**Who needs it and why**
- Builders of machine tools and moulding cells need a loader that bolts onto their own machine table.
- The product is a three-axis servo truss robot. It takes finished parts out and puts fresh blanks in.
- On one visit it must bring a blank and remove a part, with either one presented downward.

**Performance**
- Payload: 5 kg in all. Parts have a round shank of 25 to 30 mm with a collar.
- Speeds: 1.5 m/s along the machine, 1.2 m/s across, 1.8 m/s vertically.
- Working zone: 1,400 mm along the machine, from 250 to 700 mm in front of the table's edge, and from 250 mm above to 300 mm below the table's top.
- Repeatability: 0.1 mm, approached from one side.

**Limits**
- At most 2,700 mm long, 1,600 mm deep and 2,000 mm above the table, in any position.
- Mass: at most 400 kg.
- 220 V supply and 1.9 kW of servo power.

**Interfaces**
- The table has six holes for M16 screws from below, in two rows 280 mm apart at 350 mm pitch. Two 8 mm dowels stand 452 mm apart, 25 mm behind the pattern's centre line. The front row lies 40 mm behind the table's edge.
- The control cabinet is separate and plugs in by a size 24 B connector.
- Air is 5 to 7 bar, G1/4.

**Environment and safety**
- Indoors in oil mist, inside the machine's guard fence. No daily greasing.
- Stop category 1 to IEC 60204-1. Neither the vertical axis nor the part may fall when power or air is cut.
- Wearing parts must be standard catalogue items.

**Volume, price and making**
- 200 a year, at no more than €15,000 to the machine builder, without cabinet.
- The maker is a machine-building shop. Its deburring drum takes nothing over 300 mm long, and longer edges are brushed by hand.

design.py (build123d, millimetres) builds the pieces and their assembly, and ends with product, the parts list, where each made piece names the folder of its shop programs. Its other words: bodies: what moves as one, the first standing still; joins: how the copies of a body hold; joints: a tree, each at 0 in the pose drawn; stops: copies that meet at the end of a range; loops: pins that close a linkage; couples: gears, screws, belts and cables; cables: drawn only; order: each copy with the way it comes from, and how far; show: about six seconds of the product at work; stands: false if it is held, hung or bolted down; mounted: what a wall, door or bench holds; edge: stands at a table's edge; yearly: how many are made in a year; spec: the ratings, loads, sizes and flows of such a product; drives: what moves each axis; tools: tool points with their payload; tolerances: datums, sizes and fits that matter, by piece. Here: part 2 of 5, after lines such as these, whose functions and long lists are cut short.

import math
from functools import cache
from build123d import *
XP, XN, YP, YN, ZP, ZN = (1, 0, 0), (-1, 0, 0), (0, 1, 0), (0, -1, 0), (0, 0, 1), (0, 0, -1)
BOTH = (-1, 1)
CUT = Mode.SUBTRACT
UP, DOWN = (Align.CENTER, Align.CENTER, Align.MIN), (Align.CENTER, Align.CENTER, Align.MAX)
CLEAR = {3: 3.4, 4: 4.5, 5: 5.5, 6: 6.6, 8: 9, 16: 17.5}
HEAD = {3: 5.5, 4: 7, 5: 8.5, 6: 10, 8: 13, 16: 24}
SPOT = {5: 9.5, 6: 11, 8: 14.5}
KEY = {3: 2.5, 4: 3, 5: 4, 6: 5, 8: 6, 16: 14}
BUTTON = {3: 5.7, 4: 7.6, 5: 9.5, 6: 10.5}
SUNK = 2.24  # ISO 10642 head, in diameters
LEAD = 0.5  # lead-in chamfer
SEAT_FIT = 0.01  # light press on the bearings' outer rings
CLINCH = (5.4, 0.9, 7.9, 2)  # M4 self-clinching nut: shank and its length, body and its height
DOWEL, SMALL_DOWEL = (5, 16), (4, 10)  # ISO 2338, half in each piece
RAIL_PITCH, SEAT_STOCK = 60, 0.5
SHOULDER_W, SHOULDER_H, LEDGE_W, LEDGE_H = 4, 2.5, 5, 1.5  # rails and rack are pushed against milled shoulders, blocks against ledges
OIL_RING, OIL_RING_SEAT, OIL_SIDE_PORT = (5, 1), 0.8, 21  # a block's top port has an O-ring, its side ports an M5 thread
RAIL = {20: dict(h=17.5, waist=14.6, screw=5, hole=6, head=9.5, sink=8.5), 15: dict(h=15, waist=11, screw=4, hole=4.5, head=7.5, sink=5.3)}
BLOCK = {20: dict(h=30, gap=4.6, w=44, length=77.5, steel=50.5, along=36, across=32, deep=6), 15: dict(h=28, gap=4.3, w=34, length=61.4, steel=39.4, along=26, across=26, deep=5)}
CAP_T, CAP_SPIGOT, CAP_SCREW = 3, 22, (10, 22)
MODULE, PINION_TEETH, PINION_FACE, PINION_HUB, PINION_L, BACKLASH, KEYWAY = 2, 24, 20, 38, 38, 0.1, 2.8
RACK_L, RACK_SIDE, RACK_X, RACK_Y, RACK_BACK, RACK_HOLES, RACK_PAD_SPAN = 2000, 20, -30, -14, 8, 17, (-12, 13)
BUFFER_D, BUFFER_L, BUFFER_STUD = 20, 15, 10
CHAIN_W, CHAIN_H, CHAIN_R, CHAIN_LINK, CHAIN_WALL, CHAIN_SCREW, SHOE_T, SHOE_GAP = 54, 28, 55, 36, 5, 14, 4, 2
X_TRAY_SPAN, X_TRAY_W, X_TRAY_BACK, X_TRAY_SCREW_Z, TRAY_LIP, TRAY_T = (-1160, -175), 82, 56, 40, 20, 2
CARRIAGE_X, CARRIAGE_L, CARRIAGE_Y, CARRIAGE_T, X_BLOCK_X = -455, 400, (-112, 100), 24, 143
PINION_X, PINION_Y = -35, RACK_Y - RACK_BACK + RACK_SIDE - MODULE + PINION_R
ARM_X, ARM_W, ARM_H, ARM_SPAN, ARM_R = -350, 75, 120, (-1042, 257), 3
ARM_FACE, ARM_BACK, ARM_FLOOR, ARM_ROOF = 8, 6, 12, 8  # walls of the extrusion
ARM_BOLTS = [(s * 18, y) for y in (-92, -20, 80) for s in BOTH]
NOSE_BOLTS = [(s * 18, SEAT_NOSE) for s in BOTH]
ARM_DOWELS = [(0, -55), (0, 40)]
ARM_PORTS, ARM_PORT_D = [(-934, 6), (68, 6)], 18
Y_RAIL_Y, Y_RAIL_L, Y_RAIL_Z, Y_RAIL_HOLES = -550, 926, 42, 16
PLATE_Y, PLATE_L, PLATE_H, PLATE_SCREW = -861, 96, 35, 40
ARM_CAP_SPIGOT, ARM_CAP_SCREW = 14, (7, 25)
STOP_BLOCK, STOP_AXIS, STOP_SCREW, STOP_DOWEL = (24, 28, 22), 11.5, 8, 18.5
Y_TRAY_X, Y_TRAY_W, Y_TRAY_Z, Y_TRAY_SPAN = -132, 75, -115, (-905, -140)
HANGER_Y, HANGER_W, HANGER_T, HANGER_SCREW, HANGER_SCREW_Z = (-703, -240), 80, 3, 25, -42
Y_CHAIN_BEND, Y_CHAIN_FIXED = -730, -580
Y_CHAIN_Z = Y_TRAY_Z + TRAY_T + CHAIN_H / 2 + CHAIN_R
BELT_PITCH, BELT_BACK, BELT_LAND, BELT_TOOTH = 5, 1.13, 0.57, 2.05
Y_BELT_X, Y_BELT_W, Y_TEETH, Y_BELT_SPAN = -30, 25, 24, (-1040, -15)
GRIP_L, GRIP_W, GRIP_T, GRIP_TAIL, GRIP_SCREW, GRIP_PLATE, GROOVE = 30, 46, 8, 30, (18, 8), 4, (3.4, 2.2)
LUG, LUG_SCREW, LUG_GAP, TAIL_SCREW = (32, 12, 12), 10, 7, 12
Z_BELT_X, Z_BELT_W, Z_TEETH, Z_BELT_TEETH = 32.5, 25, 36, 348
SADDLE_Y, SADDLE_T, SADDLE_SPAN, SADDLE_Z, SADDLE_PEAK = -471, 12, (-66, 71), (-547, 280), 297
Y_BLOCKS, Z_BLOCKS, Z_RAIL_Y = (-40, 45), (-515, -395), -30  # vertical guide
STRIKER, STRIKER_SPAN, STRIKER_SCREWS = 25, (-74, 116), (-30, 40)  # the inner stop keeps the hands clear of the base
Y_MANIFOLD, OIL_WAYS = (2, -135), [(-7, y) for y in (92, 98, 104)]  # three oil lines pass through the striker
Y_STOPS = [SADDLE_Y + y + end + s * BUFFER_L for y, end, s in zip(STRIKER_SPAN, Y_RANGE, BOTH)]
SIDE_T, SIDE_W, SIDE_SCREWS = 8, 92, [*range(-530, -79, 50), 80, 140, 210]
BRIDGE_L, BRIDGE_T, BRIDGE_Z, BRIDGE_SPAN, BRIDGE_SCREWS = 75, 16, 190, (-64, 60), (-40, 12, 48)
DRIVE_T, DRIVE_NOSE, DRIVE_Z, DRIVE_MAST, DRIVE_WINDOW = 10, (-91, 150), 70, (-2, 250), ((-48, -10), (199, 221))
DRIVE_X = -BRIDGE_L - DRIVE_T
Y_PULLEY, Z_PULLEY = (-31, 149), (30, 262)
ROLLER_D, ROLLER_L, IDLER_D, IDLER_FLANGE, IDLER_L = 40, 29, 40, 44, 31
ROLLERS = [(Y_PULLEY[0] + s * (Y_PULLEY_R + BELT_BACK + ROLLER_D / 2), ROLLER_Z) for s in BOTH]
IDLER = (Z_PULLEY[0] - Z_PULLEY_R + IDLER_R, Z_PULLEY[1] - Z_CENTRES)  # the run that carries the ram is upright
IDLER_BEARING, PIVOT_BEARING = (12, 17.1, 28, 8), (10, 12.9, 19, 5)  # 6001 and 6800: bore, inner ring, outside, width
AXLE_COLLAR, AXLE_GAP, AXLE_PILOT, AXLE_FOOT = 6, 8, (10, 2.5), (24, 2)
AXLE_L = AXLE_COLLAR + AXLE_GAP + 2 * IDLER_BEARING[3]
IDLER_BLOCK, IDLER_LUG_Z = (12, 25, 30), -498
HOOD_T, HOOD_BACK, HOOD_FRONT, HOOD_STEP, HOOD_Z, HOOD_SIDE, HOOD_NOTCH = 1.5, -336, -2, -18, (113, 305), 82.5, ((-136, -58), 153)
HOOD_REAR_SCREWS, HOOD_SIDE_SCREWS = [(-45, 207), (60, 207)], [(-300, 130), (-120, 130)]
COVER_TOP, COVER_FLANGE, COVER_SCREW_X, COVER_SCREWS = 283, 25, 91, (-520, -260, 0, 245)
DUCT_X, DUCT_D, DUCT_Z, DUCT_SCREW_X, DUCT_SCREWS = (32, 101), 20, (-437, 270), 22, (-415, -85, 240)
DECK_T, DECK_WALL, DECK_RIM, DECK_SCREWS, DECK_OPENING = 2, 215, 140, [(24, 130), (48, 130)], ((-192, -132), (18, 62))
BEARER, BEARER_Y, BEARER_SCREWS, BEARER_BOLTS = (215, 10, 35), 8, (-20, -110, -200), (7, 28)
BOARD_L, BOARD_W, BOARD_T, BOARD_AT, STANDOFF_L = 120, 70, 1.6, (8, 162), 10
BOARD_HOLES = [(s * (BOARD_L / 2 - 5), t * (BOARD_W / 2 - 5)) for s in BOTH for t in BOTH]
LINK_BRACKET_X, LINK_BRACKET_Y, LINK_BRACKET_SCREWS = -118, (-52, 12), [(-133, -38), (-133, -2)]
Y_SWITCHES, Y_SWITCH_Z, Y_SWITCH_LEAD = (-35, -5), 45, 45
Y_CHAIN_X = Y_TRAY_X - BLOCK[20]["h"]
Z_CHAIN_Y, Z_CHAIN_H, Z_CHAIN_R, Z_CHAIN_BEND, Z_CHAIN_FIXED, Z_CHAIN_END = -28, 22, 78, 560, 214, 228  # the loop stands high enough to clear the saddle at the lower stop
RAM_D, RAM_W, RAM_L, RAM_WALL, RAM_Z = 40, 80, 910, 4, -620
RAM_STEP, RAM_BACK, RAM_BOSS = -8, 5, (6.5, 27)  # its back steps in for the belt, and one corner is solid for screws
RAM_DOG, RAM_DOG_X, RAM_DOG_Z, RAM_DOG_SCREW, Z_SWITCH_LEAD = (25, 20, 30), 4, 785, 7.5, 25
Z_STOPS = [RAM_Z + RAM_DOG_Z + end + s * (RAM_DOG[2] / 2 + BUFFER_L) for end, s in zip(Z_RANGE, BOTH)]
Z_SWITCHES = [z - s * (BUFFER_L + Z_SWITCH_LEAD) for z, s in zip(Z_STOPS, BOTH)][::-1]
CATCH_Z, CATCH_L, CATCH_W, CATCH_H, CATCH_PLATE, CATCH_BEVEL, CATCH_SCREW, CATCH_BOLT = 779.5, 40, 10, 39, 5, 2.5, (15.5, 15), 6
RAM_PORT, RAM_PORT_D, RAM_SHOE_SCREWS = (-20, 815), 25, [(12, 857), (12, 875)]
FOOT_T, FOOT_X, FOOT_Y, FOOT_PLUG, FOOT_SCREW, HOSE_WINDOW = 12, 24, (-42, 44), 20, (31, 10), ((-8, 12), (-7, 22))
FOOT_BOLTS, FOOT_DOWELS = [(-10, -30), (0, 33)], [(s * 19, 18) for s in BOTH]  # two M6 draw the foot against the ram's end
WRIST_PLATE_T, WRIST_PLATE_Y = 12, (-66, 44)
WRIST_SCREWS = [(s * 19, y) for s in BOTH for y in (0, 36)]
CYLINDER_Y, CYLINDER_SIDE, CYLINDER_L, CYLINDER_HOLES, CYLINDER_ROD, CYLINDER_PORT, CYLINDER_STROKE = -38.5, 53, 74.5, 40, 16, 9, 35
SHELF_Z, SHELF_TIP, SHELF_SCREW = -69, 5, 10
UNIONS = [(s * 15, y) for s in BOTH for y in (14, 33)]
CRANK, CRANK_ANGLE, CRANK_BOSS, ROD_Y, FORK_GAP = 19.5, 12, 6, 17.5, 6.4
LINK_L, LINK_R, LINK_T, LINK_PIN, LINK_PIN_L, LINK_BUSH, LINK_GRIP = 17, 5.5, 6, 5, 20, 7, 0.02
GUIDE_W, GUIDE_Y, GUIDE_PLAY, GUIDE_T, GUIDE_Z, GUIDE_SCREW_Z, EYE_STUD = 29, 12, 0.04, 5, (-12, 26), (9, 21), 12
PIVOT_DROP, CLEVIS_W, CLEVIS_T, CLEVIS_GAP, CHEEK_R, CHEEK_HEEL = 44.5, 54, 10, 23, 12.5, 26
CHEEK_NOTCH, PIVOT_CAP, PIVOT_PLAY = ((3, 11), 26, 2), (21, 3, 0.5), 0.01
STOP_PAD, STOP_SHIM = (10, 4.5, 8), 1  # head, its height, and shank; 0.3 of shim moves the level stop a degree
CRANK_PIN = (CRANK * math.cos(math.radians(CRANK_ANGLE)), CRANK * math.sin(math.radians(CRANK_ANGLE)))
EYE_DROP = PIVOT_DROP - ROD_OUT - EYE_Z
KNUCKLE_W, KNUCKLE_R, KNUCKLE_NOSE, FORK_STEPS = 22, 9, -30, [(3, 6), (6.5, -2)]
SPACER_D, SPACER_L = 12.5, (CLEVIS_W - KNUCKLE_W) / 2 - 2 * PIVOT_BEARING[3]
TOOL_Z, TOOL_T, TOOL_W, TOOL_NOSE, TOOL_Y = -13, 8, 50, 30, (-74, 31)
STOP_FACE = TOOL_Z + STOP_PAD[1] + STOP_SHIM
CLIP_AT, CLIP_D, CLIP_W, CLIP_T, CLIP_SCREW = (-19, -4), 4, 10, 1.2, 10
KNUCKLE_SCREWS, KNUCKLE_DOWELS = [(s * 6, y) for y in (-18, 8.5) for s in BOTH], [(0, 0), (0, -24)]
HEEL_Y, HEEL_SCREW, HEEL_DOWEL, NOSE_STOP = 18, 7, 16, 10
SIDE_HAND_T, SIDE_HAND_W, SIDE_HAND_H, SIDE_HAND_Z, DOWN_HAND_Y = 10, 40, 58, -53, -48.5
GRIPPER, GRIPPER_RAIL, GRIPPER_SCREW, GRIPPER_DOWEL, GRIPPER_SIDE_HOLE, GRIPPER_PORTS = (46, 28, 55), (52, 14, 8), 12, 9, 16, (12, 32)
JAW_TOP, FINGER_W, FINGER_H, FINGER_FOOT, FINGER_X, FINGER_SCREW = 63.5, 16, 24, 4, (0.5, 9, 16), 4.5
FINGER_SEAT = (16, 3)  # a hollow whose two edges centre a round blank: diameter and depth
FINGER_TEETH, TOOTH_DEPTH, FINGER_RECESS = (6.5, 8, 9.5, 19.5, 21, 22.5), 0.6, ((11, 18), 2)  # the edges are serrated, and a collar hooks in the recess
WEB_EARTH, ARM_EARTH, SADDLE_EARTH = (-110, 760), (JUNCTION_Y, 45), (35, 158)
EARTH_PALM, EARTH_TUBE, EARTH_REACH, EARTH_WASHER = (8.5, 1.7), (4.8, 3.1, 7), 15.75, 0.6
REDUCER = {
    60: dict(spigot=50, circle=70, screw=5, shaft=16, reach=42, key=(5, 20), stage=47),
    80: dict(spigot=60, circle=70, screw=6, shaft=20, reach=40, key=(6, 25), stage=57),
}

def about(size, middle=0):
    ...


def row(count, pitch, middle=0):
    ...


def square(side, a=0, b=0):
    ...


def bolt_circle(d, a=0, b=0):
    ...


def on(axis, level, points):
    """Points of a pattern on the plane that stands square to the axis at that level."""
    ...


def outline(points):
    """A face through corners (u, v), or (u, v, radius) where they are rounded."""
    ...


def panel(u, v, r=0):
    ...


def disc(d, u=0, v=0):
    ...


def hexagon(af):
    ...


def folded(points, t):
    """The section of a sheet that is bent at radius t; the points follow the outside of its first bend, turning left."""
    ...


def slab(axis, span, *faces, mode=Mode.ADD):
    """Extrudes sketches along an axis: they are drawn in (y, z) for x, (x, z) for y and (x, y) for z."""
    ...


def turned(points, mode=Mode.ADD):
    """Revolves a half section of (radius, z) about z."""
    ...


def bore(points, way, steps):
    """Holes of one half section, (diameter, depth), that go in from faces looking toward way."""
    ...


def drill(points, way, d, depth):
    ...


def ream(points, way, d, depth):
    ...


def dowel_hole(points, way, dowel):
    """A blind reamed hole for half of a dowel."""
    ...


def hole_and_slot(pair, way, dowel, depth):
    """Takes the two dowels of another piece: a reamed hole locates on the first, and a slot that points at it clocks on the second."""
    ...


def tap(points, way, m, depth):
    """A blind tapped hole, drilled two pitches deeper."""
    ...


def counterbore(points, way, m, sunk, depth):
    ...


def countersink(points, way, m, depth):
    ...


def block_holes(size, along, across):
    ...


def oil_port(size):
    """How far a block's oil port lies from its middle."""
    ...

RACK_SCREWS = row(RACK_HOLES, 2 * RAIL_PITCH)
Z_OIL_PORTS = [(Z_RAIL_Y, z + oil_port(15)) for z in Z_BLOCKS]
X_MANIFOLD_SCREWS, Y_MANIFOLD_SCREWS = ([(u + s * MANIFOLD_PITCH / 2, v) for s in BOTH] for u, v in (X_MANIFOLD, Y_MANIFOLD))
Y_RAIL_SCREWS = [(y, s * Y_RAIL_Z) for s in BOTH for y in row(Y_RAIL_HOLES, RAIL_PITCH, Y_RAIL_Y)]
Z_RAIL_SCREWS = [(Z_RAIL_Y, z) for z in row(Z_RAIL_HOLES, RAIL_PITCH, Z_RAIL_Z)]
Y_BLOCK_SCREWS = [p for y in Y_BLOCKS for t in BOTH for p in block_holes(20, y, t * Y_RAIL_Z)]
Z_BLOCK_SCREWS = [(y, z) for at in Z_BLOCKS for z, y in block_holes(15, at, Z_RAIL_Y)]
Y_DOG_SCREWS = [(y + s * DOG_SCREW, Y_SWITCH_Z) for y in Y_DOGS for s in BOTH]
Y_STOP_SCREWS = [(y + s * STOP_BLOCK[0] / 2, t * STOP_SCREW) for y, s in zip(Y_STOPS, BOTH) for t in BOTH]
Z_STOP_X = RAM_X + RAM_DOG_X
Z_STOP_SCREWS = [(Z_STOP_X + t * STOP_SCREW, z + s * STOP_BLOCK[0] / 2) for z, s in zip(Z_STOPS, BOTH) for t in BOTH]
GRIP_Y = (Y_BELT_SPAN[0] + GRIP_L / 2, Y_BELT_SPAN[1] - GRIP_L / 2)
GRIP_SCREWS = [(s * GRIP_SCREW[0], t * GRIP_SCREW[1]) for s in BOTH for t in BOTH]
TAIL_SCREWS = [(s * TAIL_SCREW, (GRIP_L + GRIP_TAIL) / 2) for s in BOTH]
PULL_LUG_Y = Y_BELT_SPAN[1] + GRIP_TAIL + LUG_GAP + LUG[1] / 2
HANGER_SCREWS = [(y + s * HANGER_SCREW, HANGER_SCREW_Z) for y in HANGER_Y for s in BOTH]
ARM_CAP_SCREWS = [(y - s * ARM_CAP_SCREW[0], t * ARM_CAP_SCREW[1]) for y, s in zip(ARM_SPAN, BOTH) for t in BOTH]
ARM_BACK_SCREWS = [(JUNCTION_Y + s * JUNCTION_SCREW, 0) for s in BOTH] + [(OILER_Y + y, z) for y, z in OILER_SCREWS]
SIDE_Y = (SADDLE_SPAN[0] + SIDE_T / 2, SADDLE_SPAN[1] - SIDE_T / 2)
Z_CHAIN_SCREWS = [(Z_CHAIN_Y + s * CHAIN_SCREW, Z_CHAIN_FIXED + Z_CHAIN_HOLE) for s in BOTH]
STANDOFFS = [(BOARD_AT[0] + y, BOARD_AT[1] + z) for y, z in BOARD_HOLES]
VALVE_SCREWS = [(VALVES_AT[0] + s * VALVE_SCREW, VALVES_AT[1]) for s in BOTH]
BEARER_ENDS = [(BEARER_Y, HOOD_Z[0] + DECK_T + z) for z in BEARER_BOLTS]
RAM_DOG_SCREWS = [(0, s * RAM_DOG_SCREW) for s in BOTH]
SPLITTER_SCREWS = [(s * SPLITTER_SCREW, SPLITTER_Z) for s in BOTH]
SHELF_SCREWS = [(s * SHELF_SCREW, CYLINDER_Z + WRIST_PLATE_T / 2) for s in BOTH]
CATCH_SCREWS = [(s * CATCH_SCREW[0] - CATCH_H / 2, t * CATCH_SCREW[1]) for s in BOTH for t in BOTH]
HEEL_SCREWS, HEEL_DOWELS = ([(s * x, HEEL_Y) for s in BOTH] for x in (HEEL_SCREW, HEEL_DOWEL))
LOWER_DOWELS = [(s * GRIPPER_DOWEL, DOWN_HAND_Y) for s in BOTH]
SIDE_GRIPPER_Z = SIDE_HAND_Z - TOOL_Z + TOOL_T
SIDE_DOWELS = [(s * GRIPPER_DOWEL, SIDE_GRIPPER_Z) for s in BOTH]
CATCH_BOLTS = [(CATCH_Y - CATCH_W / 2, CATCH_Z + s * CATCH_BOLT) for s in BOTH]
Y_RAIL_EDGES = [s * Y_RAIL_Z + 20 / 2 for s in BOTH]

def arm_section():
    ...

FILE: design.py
def make_cross_arm():
    top = ARM_H / 2
    with BuildPart() as arm:
        slab("y", ARM_SPAN, arm_section())
        slab("x", (0, SHOULDER_H), *[panel(about(Y_RAIL_L, Y_RAIL_Y), (edge, edge + SHOULDER_W)) for edge in Y_RAIL_EDGES])
        ream([(0, y + s * STOP_DOWEL, 0) for y, s in zip(Y_STOPS, BOTH)], XP, DOWEL[0], ARM_FACE)
        drill(on("x", 0, Y_RAIL_SCREWS + Y_STOP_SCREWS), XP, 5, ARM_FACE)
        drill([(0, PLATE_Y + s * PLATE_SCREW, 0) for s in BOTH], XP, 3, ARM_FACE)
        drill(on("x", 0, ARM_PORTS), XP, ARM_PORT_D, ARM_FACE)
        drill([(x - ARM_W / 2, y, -top) for x, y in ARM_BOLTS + NOSE_BOLTS], ZN, 8, ARM_FLOOR)
        ream([(x - ARM_W / 2, y, -top) for x, y in ARM_DOWELS], ZN, 8, ARM_FLOOR)
        roof = [(x, GRIP_Y[0] + y) for x, y in GRIP_SCREWS] + [(x, GRIP_Y[1] + y) for x, y in TAIL_SCREWS] + [(s * LUG_SCREW, PULL_LUG_Y) for s in BOTH]
        drill([(Y_BELT_X + x, y, top) for x, y in roof], ZP, 5, ARM_ROOF)
        drill(on("x", -ARM_W, HANGER_SCREWS + ARM_BACK_SCREWS + [ARM_EARTH]), XN, 5, ARM_BACK)
        drill(on("x", -ARM_W, Y_DOG_SCREWS), XN, 4, ARM_BACK)
        drill(on("x", -ARM_W, ARM_CAP_SCREWS), XN, CLEAR[4], ARM_BACK)
    return arm.part


def make_arm_cap():
    """One cap serves both ends: its spigot lies against the arm's back wall."""
    back, half = ARM_BACK - ARM_W / 2, ARM_H / 2 - ARM_FLOOR - 0.5
    with BuildPart() as cap:
        slab("y", (0, CAP_T), panel(about(ARM_W), about(ARM_H), ARM_R))
        slab("y", (-ARM_CAP_SPIGOT, 0), panel((back, back + 16), (-half, half), 4))
        tap([(back, -ARM_CAP_SCREW[0], s * ARM_CAP_SCREW[1]) for s in BOTH], XN, 4, 8)
    return cap.part


def make_direction_plate():
    x, y = PLATE_L / 2, PLATE_H / 2
    with BuildPart() as plate:
        slab("z", (0, 1), outline([(-x, 0, 4), (y - x, -y, 6), (x - y, -y, 6), (x, 0, 4), (x - y, y, 6), (y - x, y, 6)]))
        drill([(s * PLATE_SCREW, 0, 0) for s in BOTH], ZN, CLEAR[3], 1)
    return plate.part


def make_stop_block():
    """Carries a rubber buffer on its face at x = 0."""
    with BuildPart() as block:
        slab("z", (0, STOP_BLOCK[2]), panel((0, STOP_BLOCK[0]), about(STOP_BLOCK[1])))
        counterbore([(STOP_BLOCK[0] / 2, s * STOP_SCREW, STOP_BLOCK[2]) for s in BOTH], ZP, 5, 5.5, STOP_BLOCK[2])
        tap([(0, 0, STOP_AXIS)], XN, 6, 12)
        dowel_hole([(STOP_DOWEL, 0, 0)], ZN, DOWEL)
    return block.part


def belt_grip(tail):
    with BuildPart() as grip:
        slab("z", (0, GRIP_T), panel(about(GRIP_W), (-GRIP_L / 2, GRIP_L / 2 + tail)))
        slab("z", (GRIP_T - GROOVE[1], GRIP_T), *[panel(about(Y_BELT_W + GROOVE[0]), about(GROOVE[0], y), GROOVE[0] / 2) for y in row(GRIP_L // BELT_PITCH, BELT_PITCH)], mode=CUT)
    return grip.part


def make_belt_anchor():
    with BuildPart() as anchor:
        add(belt_grip(0))
        drill(on("z", GRIP_T, GRIP_SCREWS), ZP, CLEAR[5], GRIP_T)
    return anchor.part


def make_belt_tensioner():
    with BuildPart() as slide:
        add(belt_grip(GRIP_TAIL))
        drill(on("z", GRIP_T, GRIP_SCREWS), ZP, 5, GRIP_T)
        slab("z", (0, GRIP_T), *[panel(about(CLEAR[5], x), about(CLEAR[5] + 10, y), CLEAR[5] / 2) for x, y in TAIL_SCREWS], mode=CUT)
        tap([(0, GRIP_L / 2 + GRIP_TAIL, GRIP_T / 2)], YP, 4, 16)
    return slide.part


def make_belt_plate():
    with BuildPart() as plate:
        slab("z", (0, GRIP_PLATE), panel(about(GRIP_W + 4), about(GRIP_L), 3))
        drill(on("z", 0, GRIP_SCREWS), ZN, CLEAR[5], GRIP_PLATE)
    return plate.part


def lug(d, height):
    with BuildPart() as bar:
        Box(*LUG, align=UP)
        drill([(s * LUG_SCREW, 0, 0) for s in BOTH], ZN, CLEAR[5], LUG[2])
        drill([(0, LUG[1] / 2, height)], YP, d, LUG[1])
    return bar.part


def make_pull_lug():
    return lug(CLEAR[4], GRIP_T / 2)


def make_jack_lug():
    return lug(5, LUG[2] / 2)


def make_arm_tray():
    half = Y_TRAY_W / 2
    with BuildPart() as tray:
        slab("y", Y_TRAY_SPAN, folded([(-half, TRAY_LIP), (-half, 0), (half, 0), (half, TRAY_LIP)], TRAY_T))
        drill([(0, y + s * HANGER_SCREW, 0) for y in HANGER_Y for s in BOTH], ZN, 4, TRAY_T)
        drill([(s * CHAIN_SCREW, Y_CHAIN_FIXED - CHAIN_SCREW, 0) for s in BOTH], ZN, CLEAR[4], TRAY_T)
    return tray.part


def make_tray_hanger():
    """Its origin lies on the arm's back, level with the tray's underside."""
    reach, rise = Y_TRAY_X + ARM_W, HANGER_SCREW_Z - Y_TRAY_Z
    with BuildPart() as hanger:
        slab("y", about(HANGER_W), folded([(reach - Y_TRAY_W / 2, -HANGER_T), (0, -HANGER_T), (0, rise + 12)], HANGER_T))
        drill([(0, s * HANGER_SCREW, rise) for s in BOTH], XP, CLEAR[5], HANGER_T)
        drill([(reach, s * HANGER_SCREW, 0) for s in BOTH], ZP, CLEAR[4], HANGER_T)
    return hanger.part


# ---------------------------------------------------------------- saddle and vertical housing
def make_saddle():
    """Both faces are milled; their two ledges set the ram square to the cross arm."""
    (y0, y1), (z0, z1) = SADDLE_SPAN, SADDLE_Z
    cross, upright = Y_RAIL_Z - BLOCK[20]["w"] / 2, Z_RAIL_Y - BLOCK[15]["w"] / 2
    with BuildPart() as saddle:
        slab("x", (0, SADDLE_T), outline([(y0, z0), (y1, z0), (y1, z1), (y1 - 7, SADDLE_PEAK), (-3, SADDLE_PEAK), (-14, z1, 8), (y0, z1)]))
        slab("x", (-LEDGE_H, 0), panel(SADDLE_SPAN, (cross - LEDGE_W, cross)))
        slab("x", (SADDLE_T, SADDLE_T + LEDGE_H), panel((upright - LEDGE_W, upright), SADDLE_Z))
        slab("x", (0, SADDLE_T), panel(about(AXLE_PILOT[0] + 0.8, IDLER[0]), about(AXLE_PILOT[0] + 8, IDLER[1]), AXLE_PILOT[0] / 2 + 0.4), mode=CUT)
        drill(on("x", SADDLE_T, [Z_PULLEY]), XP, REDUCER[60]["spigot"], SADDLE_T)
        counterbore(on("x", SADDLE_T, Y_BLOCK_SCREWS + bolt_circle(REDUCER[60]["circle"], *Z_PULLEY)), XP, 5, 5.5, SADDLE_T)
        counterbore(on("x", SADDLE_T, [(y, BRIDGE_Z) for y in BRIDGE_SCREWS] + [(y, 0) for y in STRIKER_SCREWS]), XP, 6, 6.5, SADDLE_T)
        drill(on("x", SADDLE_T, Z_BLOCK_SCREWS + [(y, z) for y in SIDE_Y for z in SIDE_SCREWS]), XP, CLEAR[4], SADDLE_T)
        drill([(SADDLE_T, IDLER[0] + s * LUG_SCREW, IDLER_LUG_Z) for s in BOTH], XP, 5, SADDLE_T)
        drill(on("x", 0, Z_OIL_PORTS), XN, 5, SADDLE_T)
        drill(on("x", 0, Y_MANIFOLD_SCREWS), XN, 4, SADDLE_T)
    return saddle.part


def make_striker():
    with BuildPart() as bar:
        slab("y", STRIKER_SPAN, panel((-STRIKER, 0), about(STRIKER)))
        tap([(0, y, 0) for y in STRIKER_SCREWS], XP, 6, 13)
        drill(on("z", STRIKER / 2, OIL_WAYS), ZP, 4.5, STRIKER)
    return bar.part


def housing_side(width):
    with BuildPart() as side:
        slab("z", SADDLE_Z, panel((SADDLE_T, SADDLE_T + width), about(SIDE_T)))
        tap([(SADDLE_T, 0, z) for z in SIDE_SCREWS], XN, 4, 10)
    return side.part


def make_outer_side():
    return housing_side(SIDE_W)


def make_inner_side():
    """Narrower by the front cover's bend; it carries the ram's stops and switches."""
    with BuildPart() as side:
        add(housing_side(SIDE_W - 2))
        drill(on("y", SIDE_T / 2, Z_STOP_SCREWS), YP, 5, SIDE_T)
        ream([(Z_STOP_X, -SIDE_T / 2, z + s * STOP_DOWEL) for z, s in zip(Z_STOPS, BOTH)], YN, DOWEL[0], SIDE_T)
        drill([(Z_STOP_X, SIDE_T / 2, z) for z in Z_SWITCHES], YP, 8, SIDE_T)
        drill(on("y", SIDE_T / 2, [(COVER_SCREW_X, z) for z in COVER_SCREWS] + [(DUCT_SCREW_X, z) for z in DUCT_SCREWS]), YP, 4, SIDE_T)
    return side.part


def make_bridge():
    with BuildPart() as bridge:
        slab("y", BRIDGE_SPAN, panel((-BRIDGE_L, 0), about(BRIDGE_T)))
        tap([(0, y, 0) for y in BRIDGE_SCREWS], XP, 6, 13)
        tap([(-BRIDGE_L, y, 0) for y in BRIDGE_SCREWS], XN, 6, 13)
    return bridge.part


def make_drive_plate():
    """Carries the cross drive, its two rollers, the deck, and on its mast the vertical chain."""
    (y0, y1), top = BRIDGE_SPAN, BRIDGE_Z + BRIDGE_T / 2
    with BuildPart() as plate:
        slab("x", (0, DRIVE_T), outline([(DRIVE_NOSE[0], DRIVE_Z, 8), (y1, DRIVE_Z, 8), (y1, top, 2), (DRIVE_MAST[0], top, 8), (*DRIVE_MAST, 4), (y0, DRIVE_MAST[1], 4), (y0, DRIVE_NOSE[1] - 4, 6), (DRIVE_NOSE[0], DRIVE_NOSE[1] - 4, 3)]))
        slab("x", (0, DRIVE_T), panel(*DRIVE_WINDOW, 6), mode=CUT)
        drill(on("x", DRIVE_T, [Y_PULLEY]), XP, REDUCER[60]["spigot"], DRIVE_T)
        counterbore(on("x", DRIVE_T, bolt_circle(REDUCER[60]["circle"], *Y_PULLEY)), XP, 5, 5.5, DRIVE_T)
        bore(on("x", DRIVE_T, ROLLERS), XP, [(AXLE_PILOT[0], 0), (AXLE_PILOT[0], 3), (CLEAR[6], 3), (CLEAR[6], DRIVE_T)])
        drill(on("x", DRIVE_T, BEARER_ENDS), XP, CLEAR[5], DRIVE_T)
        drill([(DRIVE_T, y, BRIDGE_Z) for y in BRIDGE_SCREWS], XP, CLEAR[6], DRIVE_T)
        drill(on("x", DRIVE_T, DECK_SCREWS + Z_CHAIN_SCREWS), XP, CLEAR[4], DRIVE_T)
        drill(on("x", DRIVE_T, [SADDLE_EARTH]), XP, 5, DRIVE_T)
    return plate.part


def idler_seats(start, end):
    """Inside of a roller: two 6001 seats with a shoulder between; z is measured from the axle's foot."""
    r, low = (IDLER_BEARING[2] - SEAT_FIT) / 2, AXLE_COLLAR + IDLER_BEARING[3]
    return [(r + LEAD, end), (r, end - LEAD), (r, low + AXLE_GAP), (r - 1.5, low + AXLE_GAP), (r - 1.5, low), (r, low), (r, start + LEAD), (r + LEAD, start)]


def make_back_roller():
    r, start, end = ROLLER_D / 2, 1.5, 1.5 + ROLLER_L
    with BuildPart() as roller:
        turned([(r - LEAD, start), (r, start + LEAD), (r, end - LEAD), (r - LEAD, end), *idler_seats(start, end)])
    return roller.part


def make_belt_idler():
    r, rim, (start, end) = IDLER_D / 2, IDLER_FLANGE / 2, about(IDLER_L, Z_BELT_X - SADDLE_T)
    a, b = about(Z_BELT_W + 1, Z_BELT_X - SADDLE_T)
    with BuildPart() as idler:
        turned([(rim, start), (rim, a), (r, a), (r, b), (rim, b), (rim, end), *idler_seats(start, end)])
    return idler.part


def make_idler_axle():
    """Drawn onto its foot by an M6 screw from behind; an M5 screw in its nose keeps the bearings on."""
    r, collar, pilot, (foot, t) = IDLER_BEARING[0] / 2, IDLER_BEARING[1] / 2 - 0.4, AXLE_PILOT[0] / 2 - 0.03, AXLE_FOOT
    with BuildPart() as axle:
        turned([
            (0, -AXLE_PILOT[1]), (pilot - LEAD, -AXLE_PILOT[1]), (pilot, LEAD - AXLE_PILOT[1]), (pilot, 0), (foot / 2, 0), (foot / 2, t),
            (collar, t), (collar, AXLE_COLLAR), (r, AXLE_COLLAR), (r, AXLE_L - LEAD), (r - LEAD, AXLE_L), (0, AXLE_L),
        ])
        tap([(0, 0, -AXLE_PILOT[1])], ZN, 6, 10)
        tap([(0, 0, AXLE_L)], ZP, 5, 8.5)
    return axle.part


def make_idler_block():
    """Lies under the idler axle's screw; the jack screw pushes it down to tighten the belt."""
    with BuildPart() as block:
        slab("x", (-IDLER_BLOCK[0], 0), panel(about(IDLER_BLOCK[1]), about(IDLER_BLOCK[2])))
        drill([(0, 0, 0)], XP, CLEAR[6], IDLER_BLOCK[0])
    return block.part


DECK_NUTS = [
    (on("x", DRIVE_X - DECK_T, DECK_SCREWS), XN), (on("x", HOOD_BACK + HOOD_T + DECK_T, HOOD_REAR_SCREWS), XP),
    (on("y", HOOD_SIDE - HOOD_T - DECK_T, HOOD_SIDE_SCREWS), YN), (on("z", HOOD_Z[0], VALVE_SCREWS), ZN),
]


def make_deck():
    t, z, back, side = DECK_T, HOOD_Z[0], HOOD_BACK + HOOD_T, HOOD_SIDE - HOOD_T
    floor = (SADDLE_SPAN[0] + 3, side - 2 * t)
    with BuildPart() as deck:
        slab("y", floor, folded([(back, DECK_WALL), (back, z), (DRIVE_X - 2 * t, z)], t))
        slab("y", (BEARER_Y + BEARER[1] / 2 + 2, BRIDGE_SPAN[1]), folded([(DRIVE_X - 20, z), (DRIVE_X, z), (DRIVE_X, DECK_RIM)], t))
        slab("x", (back + 15, DRIVE_X - 15), folded([(side - 20, z), (side, z), (side, DECK_RIM)], t))
        slab("z", (z, z + t), panel(*DECK_OPENING, 8), mode=CUT)
        for points, way in DECK_NUTS:
            drill(points, way, CLINCH[0], t)
        drill(on("x", back, STANDOFFS), XN, 4.2, t)
        drill(on("z", z, LINK_BRACKET_SCREWS + [(DRIVE_X + x, BEARER_Y) for x in BEARER_SCREWS]), ZN, CLEAR[4], t)
    return deck.part


def make_deck_bearer():
    """Stands out from the drive plate, and carries the deck and the hood."""
    length, width, height = BEARER
    with BuildPart() as bearer:
        slab("x", (-length, 0), panel(about(width), (0, height)))
        tap([(0, 0, z) for z in BEARER_BOLTS], XP, 5, 12)
        tap([(x, 0, 0) for x in BEARER_SCREWS], ZN, 4, 8)
    return bearer.part


SHOE_Z = Y_CHAIN_Z + CHAIN_R + CHAIN_H / 2 + SHOE_GAP + SHOE_T


def make_chain_bracket():
    """Hangs from the deck: it draws the cross chain and holds the two cross switches."""
    x, t = LINK_BRACKET_X, HANGER_T
    with BuildPart() as bracket:
        slab("y", LINK_BRACKET_Y, folded([(Y_CHAIN_X - CHAIN_W / 2, SHOE_Z), (x, SHOE_Z), (x, HOOD_Z[0]), (x - 23, HOOD_Z[0])], t))
        drill(on("z", HOOD_Z[0], LINK_BRACKET_SCREWS), ZP, CLINCH[0], t)
        drill([(Y_CHAIN_X + s * CHAIN_SCREW, -CHAIN_LINK / 2, SHOE_Z) for s in BOTH], ZN, CLEAR[4], t)
        drill([(x, y, Y_SWITCH_Z) for y in Y_SWITCHES], XP, 8, t)
    return bracket.part


def make_hood():
    t, (z0, z1), near, rear = HOOD_T, HOOD_Z, SADDLE_SPAN[0] - HOOD_T, HOOD_BACK + 2 * HOOD_T
    front, chain = SADDLE_T + SIDE_W, about(CHAIN_W + 4, Z_CHAIN_Y)
    with BuildPart() as hood:
        slab("x", (rear, HOOD_FRONT), folded([(HOOD_SIDE, z1), (near, z1), (near, z0)], t))
        slab("y", (near + 2 * t, HOOD_SIDE), folded([(rear + 20, z1), (HOOD_BACK, z1), (HOOD_BACK, z0)], t))
        slab("z", (COVER_TOP, z1), panel((HOOD_STEP, 0), (near, chain[1])), panel((-BRIDGE_L - 3, HOOD_STEP), chain), mode=CUT)
        slab("y", (near, near + t), panel((HOOD_BACK, HOOD_STEP), (z0, z1 - 2 * t - 1)), panel((HOOD_STEP, front), (z0, COVER_TOP)))
        slab("y", (near, near + t), panel(HOOD_NOTCH[0], (z0, HOOD_NOTCH[1])), mode=CUT)
        drill(on("x", HOOD_BACK, HOOD_REAR_SCREWS), XN, CLEAR[4], t)
    return hood.part


def make_hood_side():
    """Welded into the hood, which is too deep and narrow to be folded in one."""
    t, back, top = HOOD_T, HOOD_BACK + HOOD_T, HOOD_Z[1] - HOOD_T
    with BuildPart() as side:
        slab("y", (HOOD_SIDE - t, HOOD_SIDE), outline([(back, HOOD_Z[0]), (HOOD_FRONT, HOOD_Z[0], 2), (HOOD_FRONT, top), (back, top, t)]))
        drill(on("y", HOOD_SIDE, HOOD_SIDE_SCREWS), YP, CLEAR[4], t)
    return side.part


def make_front_cover():
    x, y = SADDLE_T + SIDE_W + HOOD_T, SADDLE_SPAN[1] + HOOD_T
    with BuildPart() as cover:
        slab("z", (SADDLE_Z[0], COVER_TOP), folded([(x, SADDLE_SPAN[0] - HOOD_T), (x, y), (x - COVER_FLANGE, y)], HOOD_T))
        drill([(COVER_SCREW_X, y, z) for z in COVER_SCREWS], YP, CLEAR[4], HOOD_T)
    return cover.part


def make_side_duct():
    """Covers the vertical switches' cables; y = 0 lies on the housing."""
    with BuildPart() as duct:
        slab("z", DUCT_Z, folded([(DUCT_X[1], HOOD_T), (DUCT_X[1], DUCT_D), (DUCT_X[0], DUCT_D), (DUCT_X[0], HOOD_T), (SADDLE_T + 2, HOOD_T)], HOOD_T))
        drill([(DUCT_SCREW_X, 0, z) for z in DUCT_SCREWS], YN, CLEAR[4], HOOD_T)
    return duct.part


def make_io_board():
    with BuildPart() as board:
        Box(BOARD_L, BOARD_W, BOARD_T, align=UP)
        drill(on("z", 0, BOARD_HOLES), ZN, 3.2, BOARD_T)
    return board.part


# ---------------------------------------------------------------- ram
Z_RAIL_EDGE = Z_RAIL_Y + 15 / 2


def ram_hollow(play=0):
    """The ram's inside; play is taken off all but its front."""
    back, front, side, x, y = RAM_STEP + RAM_BACK + play, RAM_D / 2 - RAM_WALL, RAM_W / 2 - RAM_WALL - play, RAM_BOSS[0] + play, RAM_BOSS[1] - play
    return outline([(back, -side, 2 + play), (front, -side, 2 + play), (front, side, 2 + play), (x, side, 2 + play), (x, y, 3 + play), (back, y, 2 + play)])


def ram_section():
    x, y, rib = RAM_D / 2, RAM_W / 2, Z_RAIL_EDGE + SHOULDER_W
    section = outline([(-x, -y, 2), (x, -y, 2), (x, y, 2), (RAM_STEP, y, 2), (RAM_STEP, rib, 2), (-x - SHOULDER_H, rib, 1), (-x - SHOULDER_H, Z_RAIL_EDGE), (-x, Z_RAIL_EDGE)])
    beads = [panel(about(2, x), about(1.5, s * 36.5)) for s in BOTH] + [panel(about(1.5, s * 8), about(2, -y)) for s in BOTH]
    return section - ram_hollow() - beads


def make_ram():
    front, back = RAM_D / 2, -RAM_D / 2
    with BuildPart() as ram:
        slab("z", (0, RAM_L), ram_section())
        tap(on("x", back, Z_RAIL_SCREWS), XN, 4, 8)
        tap(on("z", 0, FOOT_BOLTS), ZN, 6, 16.5)
        drill(on("x", RAM_STEP, CATCH_BOLTS), XN, CLEAR[5], RAM_BACK)
        drill(on("x", front, CATCH_BOLTS), XP, SPOT[5], RAM_WALL)  # the catch's screws go in through these
        drill([(front, s * FOOT_SCREW[0], FOOT_SCREW[1]) for s in BOTH], XP, CLEAR[4], RAM_WALL)
        drill(on("x", front, RAM_SHOE_SCREWS), XP, 4, RAM_WALL)
        drill(on("x", front, [RAM_PORT]), XP, RAM_PORT_D, RAM_WALL)
        drill([(x, RAM_W / 2, RAM_DOG_Z + z) for x, z in RAM_DOG_SCREWS], YP, 6, RAM_W / 2 - RAM_BOSS[1])
    return ram.part


def make_ram_dog():
    """Meets the buffers at both ends of the stroke, and trips the switches."""
    with BuildPart() as dog:
        slab("y", (0, RAM_DOG[1]), panel(about(RAM_DOG[0], RAM_DOG_X), about(RAM_DOG[2])))
        countersink(on("y", RAM_DOG[1], RAM_DOG_SCREWS), YP, 6, RAM_DOG[1])
    return dog.part


def make_catch_block():
    """Backs the vertical belt. Its origin lies on the ram, against the belt's back."""
    with BuildPart() as block:
        slab("y", (-CATCH_W, 0), panel((-CATCH_H, 0), about(CATCH_L)))
        drill(on("y", 0, CATCH_SCREWS), YP, CLEAR[4], CATCH_W)
        tap([(0, -CATCH_W / 2, s * CATCH_BOLT) for s in BOTH], XP, 5, 13)
    return block.part


def make_catch_plate():
    """Grips eight teeth of the vertical belt. It bears on the belt alone, so the screws on both sides squeeze it.
    Its bevelled ends stay 7 mm clear of both wheels when the ram meets its buffers."""
    land = BELT_BACK + BELT_LAND
    with BuildPart() as plate:
        slab("y", (land, land + CATCH_PLATE), panel((-CATCH_H, 0), about(CATCH_L)))
        chamfer(plate.edges().filter_by(Axis.X).group_by(Axis.Y)[-1], CATCH_BEVEL)
        grooves = [panel(about(Z_BELT_W + 2, -CATCH_H / 2), about(GROOVE[0], z), GROOVE[0] / 2) for z in row(CATCH_L // BELT_PITCH, BELT_PITCH)]
        slab("y", (land, land + GROOVE[1]), *grooves, mode=CUT)
        drill(on("y", land + CATCH_PLATE, CATCH_SCREWS), YP, 4, CATCH_PLATE)
    return plate.part


def make_ram_foot():
    front, play = RAM_D / 2 - RAM_WALL, 0.3
    with BuildPart() as foot:
        slab("z", (-FOOT_T, 0), panel(about(2 * FOOT_X), FOOT_Y, 2))
        slab("z", (0, FOOT_PLUG), ram_hollow(play))
        slab("z", (-FOOT_T, FOOT_PLUG), panel(*HOSE_WINDOW, 6), mode=CUT)
        drill(on("z", -FOOT_T, WRIST_SCREWS), ZN, 5, FOOT_T)
        ream(on("z", -FOOT_T, FOOT_DOWELS), ZN, DOWEL[0], FOOT_T)
        counterbore(on("z", -FOOT_T, FOOT_BOLTS), ZN, 6, 6.5, FOOT_T)
        tap([(front, -FOOT_SCREW[0], FOOT_SCREW[1])], XP, 4, 10)
        drill([(front, *FOOT_SCREW)], XP, 4, front - RAM_BOSS[0] - play)
    return foot.part


def make_wrist_plate():
    with BuildPart() as plate:
        slab("z", (0, WRIST_PLATE_T), panel(about(CLEVIS_W), WRIST_PLATE_Y, 2))
        slab("z", (0, WRIST_PLATE_T), panel(*HOSE_WINDOW, 6), mode=CUT)
        counterbore(on("z", WRIST_PLATE_T, square(CYLINDER_HOLES, 0, CYLINDER_Y)), ZP, 5, 5.5, WRIST_PLATE_T)
        drill(on("z", WRIST_PLATE_T, WRIST_SCREWS), ZP, CLEAR[5], WRIST_PLATE_T)
        hole_and_slot(on("z", WRIST_PLATE_T, FOOT_DOWELS), ZP, DOWEL, WRIST_PLATE_T)
        tap([(x, WRIST_PLATE_Y[1], WRIST_PLATE_T / 2) for x, _ in SHELF_SCREWS], YP, 4, 9)
    return plate.part

def make_hose_shelf():
    y = WRIST_PLATE_Y[1] + TRAY_T
    with BuildPart() as shelf:
        slab("x", about(CLEVIS_W), folded([(SHELF_TIP, SHELF_Z - TRAY_T), (y, SHELF_Z - TRAY_T), (y, 0)], TRAY_T))
        drill(on("y", y, SHELF_SCREWS), YP, CLEAR[4], TRAY_T)
        drill(on("y", y, SPLITTER_SCREWS), YP, CLEAR[3], TRAY_T)
        drill(on("z", SHELF_Z, UNIONS), ZP, 10.5, TRAY_T)
    return shelf.part


# ---------------------------------------------------------------- wrist and hands
CLEVIS_Y = STOP_FACE, ROD_Y + CLEVIS_W / 2
CHEEK_X = (CLEVIS_W + GUIDE_W) / 4
GUIDE_SCREWS = [(s * CHEEK_X, z) for s in BOTH for z in GUIDE_SCREW_Z]
LEVEL_STOPS = [(s * CHEEK_X, HEEL_Y, STOP_FACE) for s in BOTH]
TURNED_STOPS = [(s * NOSE_STOP, STOP_FACE, PIVOT_DROP - CLEVIS_T / 2) for s in BOTH]


def make_clevis():
    r, (heel_y, heel_z), (y0, y1), under = CHEEK_R, (CHEEK_HEEL, STOP_FACE), CLEVIS_Y, PIVOT_DROP - CLEVIS_T
    inner, outer, width = PIVOT_BEARING[1], PIVOT_BEARING[2] - SEAT_FIT, 2 * PIVOT_BEARING[3]
    notch_y, notch_z, notch = CHEEK_NOTCH
    with BuildPart() as clevis:
        slab("x", about(CLEVIS_W), outline([(y0, PIVOT_DROP), (y0, under - 4, 10), (-r, 18, 10), (-r, -r, r), (5, -r, 8), (12, heel_z, 8), (heel_y, heel_z), (heel_y, under, 8), (y1, under), (y1, PIVOT_DROP)]))
        slab("x", about(CLEVIS_GAP), panel((-r, y1), (-r, under)), mode=CUT)
        slab("z", (under, PIVOT_DROP), panel(about(CYLINDER_ROD + 2), (ROD_Y - CYLINDER_ROD / 2 - 1, y1 + 20), CYLINDER_ROD / 2 + 1), mode=CUT)
        slab("z", (-r, PIVOT_DROP), panel(about(GUIDE_W), (GUIDE_Y, y1)), mode=CUT)  # the rod eye's track
        for s in BOTH:
            bore([(s * CLEVIS_W / 2, 0, 0)], (s, 0, 0), [(outer + 2 * LEAD, 0), (outer, LEAD), (outer, width), (inner + 3.1, width), (inner + 3.1, CLEVIS_W / 2)])
            slab("x", about(2 * notch, s * CLEVIS_W / 2), panel(notch_y, (notch_z, PIVOT_DROP + 4), 3), mode=CUT)
        holes = on("z", PIVOT_DROP, square(CYLINDER_HOLES, 0, ROD_Y))
        tap(holes[::2], ZP, 5, 10.5)
        drill(holes[1::2], ZP, 5, CLEVIS_T)
        tap(on("y", heel_y, GUIDE_SCREWS), YP, 5, 12.5)
        tap(LEVEL_STOPS, ZN, 5, 9)
        tap(TURNED_STOPS, YN, 5, 9)
    return clevis.part


def make_guide_plate():
    """Shuts the rod eye's track and bears its side thrust."""
    with BuildPart() as plate:
        slab("y", (0, GUIDE_T), panel(about(CLEVIS_W), GUIDE_Z, 1))
        drill(on("y", GUIDE_T, GUIDE_SCREWS), YP, CLEAR[5], GUIDE_T)
    return plate.part


def make_knuckle():
    r, (cy, cz), boss = KNUCKLE_R, CRANK_PIN, CRANK_BOSS
    with BuildPart() as knuckle:
        slab("x", about(KNUCKLE_W), outline([(KNUCKLE_NOSE, TOOL_Z), (cy + boss, TOOL_Z), (cy + boss, cz + boss, boss), (cy - 2, cz + boss, 8), (r + 1, r, 8), (-9, r, 8), (KNUCKLE_NOSE, TOOL_Z + 4)]))
        for y, floor in FORK_STEPS:  # room for the link's swing
            slab("z", (floor, cz + boss), panel(about(FORK_GAP), (y, cy + boss + FORK_GAP), FORK_GAP / 2), mode=CUT)
        ream([(KNUCKLE_W / 2, 0, 0)], XP, PIVOT_BEARING[0], KNUCKLE_W)
        ream([(KNUCKLE_W / 2, cy, cz)], XP, LINK_PIN - LINK_GRIP, KNUCKLE_W)
        tap(on("z", TOOL_Z, KNUCKLE_SCREWS), ZN, 5, 9.5)
        dowel_hole(on("z", TOOL_Z, KNUCKLE_DOWELS), ZN, SMALL_DOWEL)
    return knuckle.part


def make_pivot_pin():
    """A sliding fit, and a little short, so that its two caps clamp the inner rings, the spacers and the knuckle."""
    r, half = (PIVOT_BEARING[0] - PIVOT_PLAY) / 2, CLEVIS_W / 2 - 0.2
    with BuildPart() as pin:
        turned([(0, -half), (r - LEAD, -half), (r, LEAD - half), (r, half - LEAD), (r - LEAD, half), (0, half)])
        for s in BOTH:
            tap([(0, 0, s * half)], (0, 0, s), 4, 10.5)
    return pin.part


def make_pivot_cap():
    d, t, boss = PIVOT_CAP
    with BuildPart() as cap:
        turned([(0, 0), (SPACER_D / 2, 0), (SPACER_D / 2, boss), (d / 2, boss), (d / 2, t - LEAD), (d / 2 - LEAD, t), (0, t)])
        countersink([(0, 0, t)], ZP, 4, t)
    return cap.part


def make_pivot_spacer():
    with BuildPart() as spacer:
        Cylinder(SPACER_D / 2, SPACER_L, align=UP)
        drill([(0, 0, 0)], ZN, PIVOT_BEARING[0] + 0.1, SPACER_L)
    return spacer.part


def make_rod_eye():
    """The crosshead: it slides between the clevis and the guide plate. z = 0 is the rod's end, which is turned onto its stud."""
    back, face, end, crotch = GUIDE_Y - ROD_Y + GUIDE_PLAY, CHEEK_HEEL - ROD_Y - GUIDE_PLAY, -EYE_DROP - LINK_R, LINK_R + 0.5 - EYE_DROP
    with BuildPart() as eye:
        slab("x", about(GUIDE_W - 2 * GUIDE_PLAY), outline([(back, 0, 1), (back, end, LINK_R), (face, end, 1), (face, 0, 1)]))
        slab("z", (end, crotch), panel(about(FORK_GAP), (back, face)), mode=CUT)
        ream([(GUIDE_W / 2 - GUIDE_PLAY, 0, -EYE_DROP)], XP, LINK_PIN - LINK_GRIP, GUIDE_W)
        drill([(0, 0, 0)], ZP, 8, -crotch)
    return eye.part


def make_link():
    with BuildPart() as link:
        with BuildSketch():
            SlotCenterToCenter(LINK_L, 2 * LINK_R)
        extrude(amount=LINK_T / 2, both=True)
        drill([(s * LINK_L / 2, 0, LINK_T / 2) for s in BOTH], ZP, LINK_BUSH, LINK_T)
    return link.part


def make_tool_plate():
    half = [(TOOL_NOSE / 2, TOOL_Y[0], 3), (TOOL_NOSE / 2, -25, 8), (TOOL_W / 2, -10, 8), (TOOL_W / 2, TOOL_Y[1], 3)]
    with BuildPart() as plate:
        slab("z", (-TOOL_T, 0), outline(half + [(-x, y, r) for x, y, r in half[::-1]]))
        countersink(on("z", 0, [(0, DOWN_HAND_Y + s * GRIPPER_SCREW) for s in BOTH] + HEEL_SCREWS), ZP, 5, TOOL_T)
        drill(on("z", 0, KNUCKLE_SCREWS), ZP, CLEAR[5], TOOL_T)
        hole_and_slot(on("z", 0, KNUCKLE_DOWELS), ZP, SMALL_DOWEL, TOOL_T)
        for pair in (LOWER_DOWELS, HEEL_DOWELS):
            hole_and_slot(on("z", -TOOL_T, pair), ZN, SMALL_DOWEL, TOOL_T)
        drill([(CLIP_AT[0] + CLIP_SCREW, CLIP_AT[1], 0)], ZP, 4, TOOL_T)
    return plate.part


def make_hand_plate():
    with BuildPart() as plate:
        Box(SIDE_HAND_W, SIDE_HAND_T, SIDE_HAND_H, align=DOWN)
        tap([(x, 0, 0) for x, _ in HEEL_SCREWS], ZP, 5, 13.5)
        dowel_hole([(x, 0, 0) for x, _ in HEEL_DOWELS], ZP, SMALL_DOWEL)
        countersink([(0, -SIDE_HAND_T / 2, SIDE_GRIPPER_Z + s * GRIPPER_SCREW) for s in BOTH], YN, 5, SIDE_HAND_T)
        hole_and_slot(on("y", SIDE_HAND_T / 2, SIDE_DOWELS), YP, SMALL_DOWEL, SIDE_HAND_T)
    return plate.part


def make_finger():
    (toe, face, back), (span, recess), t = FINGER_X, FINGER_RECESS, TOOTH_DEPTH
    with BuildPart() as finger:
        slab("y", about(FINGER_W), outline([(toe, 0), (back, 0), (back, FINGER_H), (face, FINGER_H), (face, FINGER_FOOT), (toe, FINGER_FOOT)]))
        slab("y", about(FINGER_W), panel((face, face + recess), span), *[outline([(face, z - t), (face + t, z), (face, z + t)]) for z in FINGER_TEETH], mode=CUT)
        slab("z", (FINGER_FOOT, FINGER_H), disc(FINGER_SEAT[0], face + FINGER_SEAT[1] - FINGER_SEAT[0] / 2), mode=CUT)
        countersink([(FINGER_SCREW, 0, FINGER_FOOT)], ZP, 3, FINGER_FOOT)
    return finger.part


# ---------------------------------------------------------------- bought: fasteners and bearings
@cache
def make_screw(kind, m, length):
    r, tip = m / 2, min(0.12 * m, 0.6)
    shank = [(0, -length), (r - tip, -length), (r, tip - length)]
    head, top, key = {
        "Cap": lambda: ([(r, 0), (HEAD[m] / 2, 0), (HEAD[m] / 2, 0.9 * m), (HEAD[m] / 2 - 0.09 * m, m)], m, KEY[m]),
        "Button": lambda: ([(r, 0), (BUTTON[m] / 2, 0), (BUTTON[m] / 2, 0.08 * m), (0.8 * m, 0.3 * m), (0.42 * m, 0.55 * m)], 0.55 * m, 0.62 * m),
        "Sunk": lambda: ([(r, r - SUNK * r), (SUNK * r, 0)], 0, 0.62 * m),
        "Set": lambda: ([(r, 0)], 0, r),
    }[kind]()
    with BuildPart() as screw:
        turned(shank + head + [(0, top)])
        slab("z", (top - (0.55 if kind == "Cap" else 0.4) * m, top), hexagon(key), mode=CUT)
    return screw.part


def make_nut(m, af, height):
    with BuildPart() as nut:
        slab("z", (0, height), hexagon(af) - disc(m))
    return nut.part


def make_ring(inside, outside, height):
    with BuildPart() as ring:
        slab("z", (0, height), disc(outside) - disc(inside))
    return ring.part


def make_clinch_nut():
    shank, length, body, height = CLINCH
    with BuildPart() as nut:
        turned([(2, -length), (shank / 2, -length), (shank / 2, 0), (body / 2, 0), (body / 2, height), (2, height)])
    return nut.part


def make_lock_nut():
    with BuildPart() as nut:
        slab("z", (0, 3.2), hexagon(7) - disc(4))
        turned([(2, 3.2), (3.3, 3.2), (3.3, 4.5), (2.8, 5), (2, 5)])
    return nut.part


def make_clinch_stud():
    with BuildPart() as stud:
        turned([(0, 0), (2, 0), (2, 11.5), (1.55, 12), (0, 12)])
    return stud.part


def make_deck_grommet():
    grow = lambda by: panel(*[(a - by, b + by) for a, b in DECK_OPENING], 8 + by)
    with BuildPart() as grommet:
        slab("z", (-1.5, DECK_T + 1.5), grow(0) - grow(-2.5))
        for z in (-1.5, DECK_T):
            slab("z", (z, z + 1.5), grow(1.2) - grow(-1))
    return grommet.part


def make_cable_clip():
    """The leads run along y, and the screw stands toward +x."""
    r, t = CLIP_D / 2, CLIP_T
    with BuildPart() as clip:
        slab("y", about(CLIP_W), disc(CLIP_D + 2 * t, 0, r + t) + panel((0, CLIP_SCREW + 5), (0, 2 * t)) - disc(CLIP_D, 0, r + t))
        drill([(CLIP_SCREW, 0, 0)], ZN, 4.4, 2 * t)
    return clip.part


def make_earth_lug():
    """The wire leaves along x."""
    (width, t), (tube, inside, length) = EARTH_PALM, EARTH_TUBE
    with BuildPart() as lug:
        slab("z", (0, t), outline([(-width / 2, -width / 2, width / 2), (width / 2, -width / 2), (EARTH_REACH - length, -1), (EARTH_REACH - length, 1), (width / 2, width / 2), (-width / 2, width / 2, width / 2)]) - disc(5.3))
        slab("x", (EARTH_REACH - length - 1, EARTH_REACH), disc(tube, 0, tube / 2))
        drill([(EARTH_REACH, 0, tube / 2)], XP, inside, length)
    return lug.part


def make_inner_ring(size):
    return make_ring(size[0], size[1], size[3])


def make_outer_ring(size):
    return make_ring(size[1] + 0.4, size[2], size[3])


def make_dowel(d, length):
    with BuildPart() as pin:
        Cylinder(d / 2, length, align=UP)
        chamfer(pin.edges().filter_by(GeomType.CIRCLE), 0.1 * d)
    return pin.part


def make_oil_ring():
    with BuildPart() as ring:
        Torus(sum(OIL_RING) / 2, OIL_RING[1] / 2)
    return ring.part


def make_key(size):
    width, length = REDUCER[size]["key"]
    with BuildPart() as key:
        with BuildSketch():
            SlotOverall(length, width)
        extrude(amount=width)
    return key.part


def make_buffer():
    with BuildPart() as buffer:
        turned([(0, -BUFFER_STUD), (3, -BUFFER_STUD), (3, 0), (BUFFER_D / 2, 0), (BUFFER_D / 2, 2), (BUFFER_D / 2 - 2, BUFFER_L, 2), (0, BUFFER_L)])
    return buffer.part


def make_rail_plug(size, height):
    with BuildPart() as plug:
        Cylinder(RAIL[size]["head"] / 2, height, align=DOWN)
    return plug.part


def snap_sleeve(d, wall, rim):
    """Its four legs snap behind the wall."""
    r, grip = d / 2 - 0.05, wall + 0.05
    with BuildPart() as sleeve:
        turned([(r - 1.2, rim), (r + 0.8, rim, 0.5), (r + 0.8, 0), (r, 0), (r, -grip), (r + 0.45, -grip), (r - 0.5, -grip - 3), (r - 1.2, -grip - 3)])
        slab("z", (-grip - 3, -0.5), panel(about(4), about(3 * r)) + panel(about(3 * r), about(4)), mode=CUT)
    return sleeve.part


def make_port_plug():
    with BuildPart() as plug:
        add(snap_sleeve(ARM_PORT_D, ARM_FACE, 1))
        slab("z", (-0.5, 1), disc(ARM_PORT_D - 2))
    return plug.part


def make_ram_bushing():
    return snap_sleeve(RAM_PORT_D, RAM_WALL, 0.8)


def make_stop_pad():
    head, height, shank = STOP_PAD
    with BuildPart() as pad:
        turned([(0, -shank), (2.5, -shank), (2.5, 0), (head / 2, 0), (head / 2, height, 0.5), (0, height)])
        slab("z", (0.5, height), hexagon(KEY[4]), mode=CUT)
    return pad.part


# ---------------------------------------------------------------- bought: guides and drives
def rail_section(size, play=0):
    w, n, h = size / 2 + play, RAIL[size]["waist"] / 2 + play, RAIL[size]["h"]
    half = [(w, -play), (w, h * 0.45), (n, h * 0.58), (n, h * 0.68), (w, h * 0.8), (w, h * 0.95 + play), (w - h * 0.05, h + play)]
    return outline(half + [(-y, z) for y, z in half[::-1]])


def make_rail(size, length, holes):
    r = RAIL[size]
    with BuildPart() as rail:
        slab("x", about(length), rail_section(size))
        bore([(x, 0, r["h"]) for x in row(holes, RAIL_PITCH)], ZP, [(r["head"], 0), (r["head"], r["sink"]), (r["hole"], r["sink"]), (r["hole"], r["h"])])
    return rail.part


def return_tubes(size):
    return [disc(size / 4, s * 0.8 * size, 0.7 * size) for s in BOTH]


def make_block(size):
    b = BLOCK[size]
    with BuildPart() as block:
        slab("x", about(b["steel"]), panel(about(b["w"]), (b["gap"] + 1, b["h"]), 0.6) - rail_section(size, 0.03) - return_tubes(size))
        drill(on("z", b["h"], block_holes(size, 0, 0)), ZP, RAIL[size]["screw"], b["deep"])
    return block.part


def make_ball_return(size, side_ports=False):
    """The block's two end caps; the one toward +x takes in the oil, from above or from either side."""
    b, port = BLOCK[size], oil_port(size)
    with BuildPart() as ends:
        for s in BOTH:
            slab("x", sorted((s * b["steel"] / 2, s * (b["length"] / 2 - size / 5))), panel(about(b["w"] - 1), (b["gap"] + 1, b["h"] - 1.2), 2) - rail_section(size, 0.15))
        slab("x", about(b["steel"]), *return_tubes(size))
        if side_ports:
            for s in BOTH:
                bore([(port, s * (b["w"] - 1) / 2, OIL_SIDE_PORT)], (0, s, 0), [(5, 0), (5, 7.5), (2.5, 7.5), (2.5, b["w"] / 2)])
            drill([(port, 0, OIL_SIDE_PORT)], ZP, 2, b["h"] / 2)
        else:
            seat = OIL_RING[0] + 2 * OIL_RING[1] + 0.2
            slab("z", (b["h"] - 1.2, b["h"] - 0.2), panel(about(2 * port - b["steel"], port), about(12)))
            bore([(port, 0, b["h"])], ZP, [(seat, 0), (seat, OIL_RING_SEAT), (2.5, OIL_RING_SEAT), (2.5, b["h"] / 2)])
    return ends.part


def make_wiper(size):
    b = BLOCK[size]
    with BuildPart() as seals:
        for s in BOTH:
            slab("x", about(size / 5, s * (b["length"] - size / 5) / 2), panel(about(b["w"] - 1), (b["gap"], b["h"] - 1.2), 2) - rail_section(size, 0.15))
        slab("x", about(b["length"]), *[panel(about(size / 4, s * 0.7 * size), (b["gap"], b["gap"] + 1)) for s in BOTH])
    return seals.part


def make_rack():
    step, lean, face = math.pi * MODULE, math.tan(math.radians(20)), RACK_SIDE - RACK_BACK
    gaps = [CARRIAGE_X + PINION_X - RACK_X + k * step for k in range(-400, 400)]
    mouth, floor = step / 4 + MODULE * lean, step / 4 - 1.25 * MODULE * lean
    teeth = [p for x in gaps if abs(x) < RACK_L / 2 - mouth for p in ((x - mouth, face), (x - floor, face - 2.25 * MODULE), (x + floor, face - 2.25 * MODULE), (x + mouth, face))]
    with BuildPart() as rack:
        slab("z", (0, RACK_SIDE), outline([(-RACK_L / 2, -RACK_BACK), (-RACK_L / 2, face), *teeth, (RACK_L / 2, face), (RACK_L / 2, -RACK_BACK)]))
        counterbore([(x, 0, RACK_SIDE) for x in RACK_SCREWS], ZP, 5, 7, RACK_SIDE)
    return rack.part
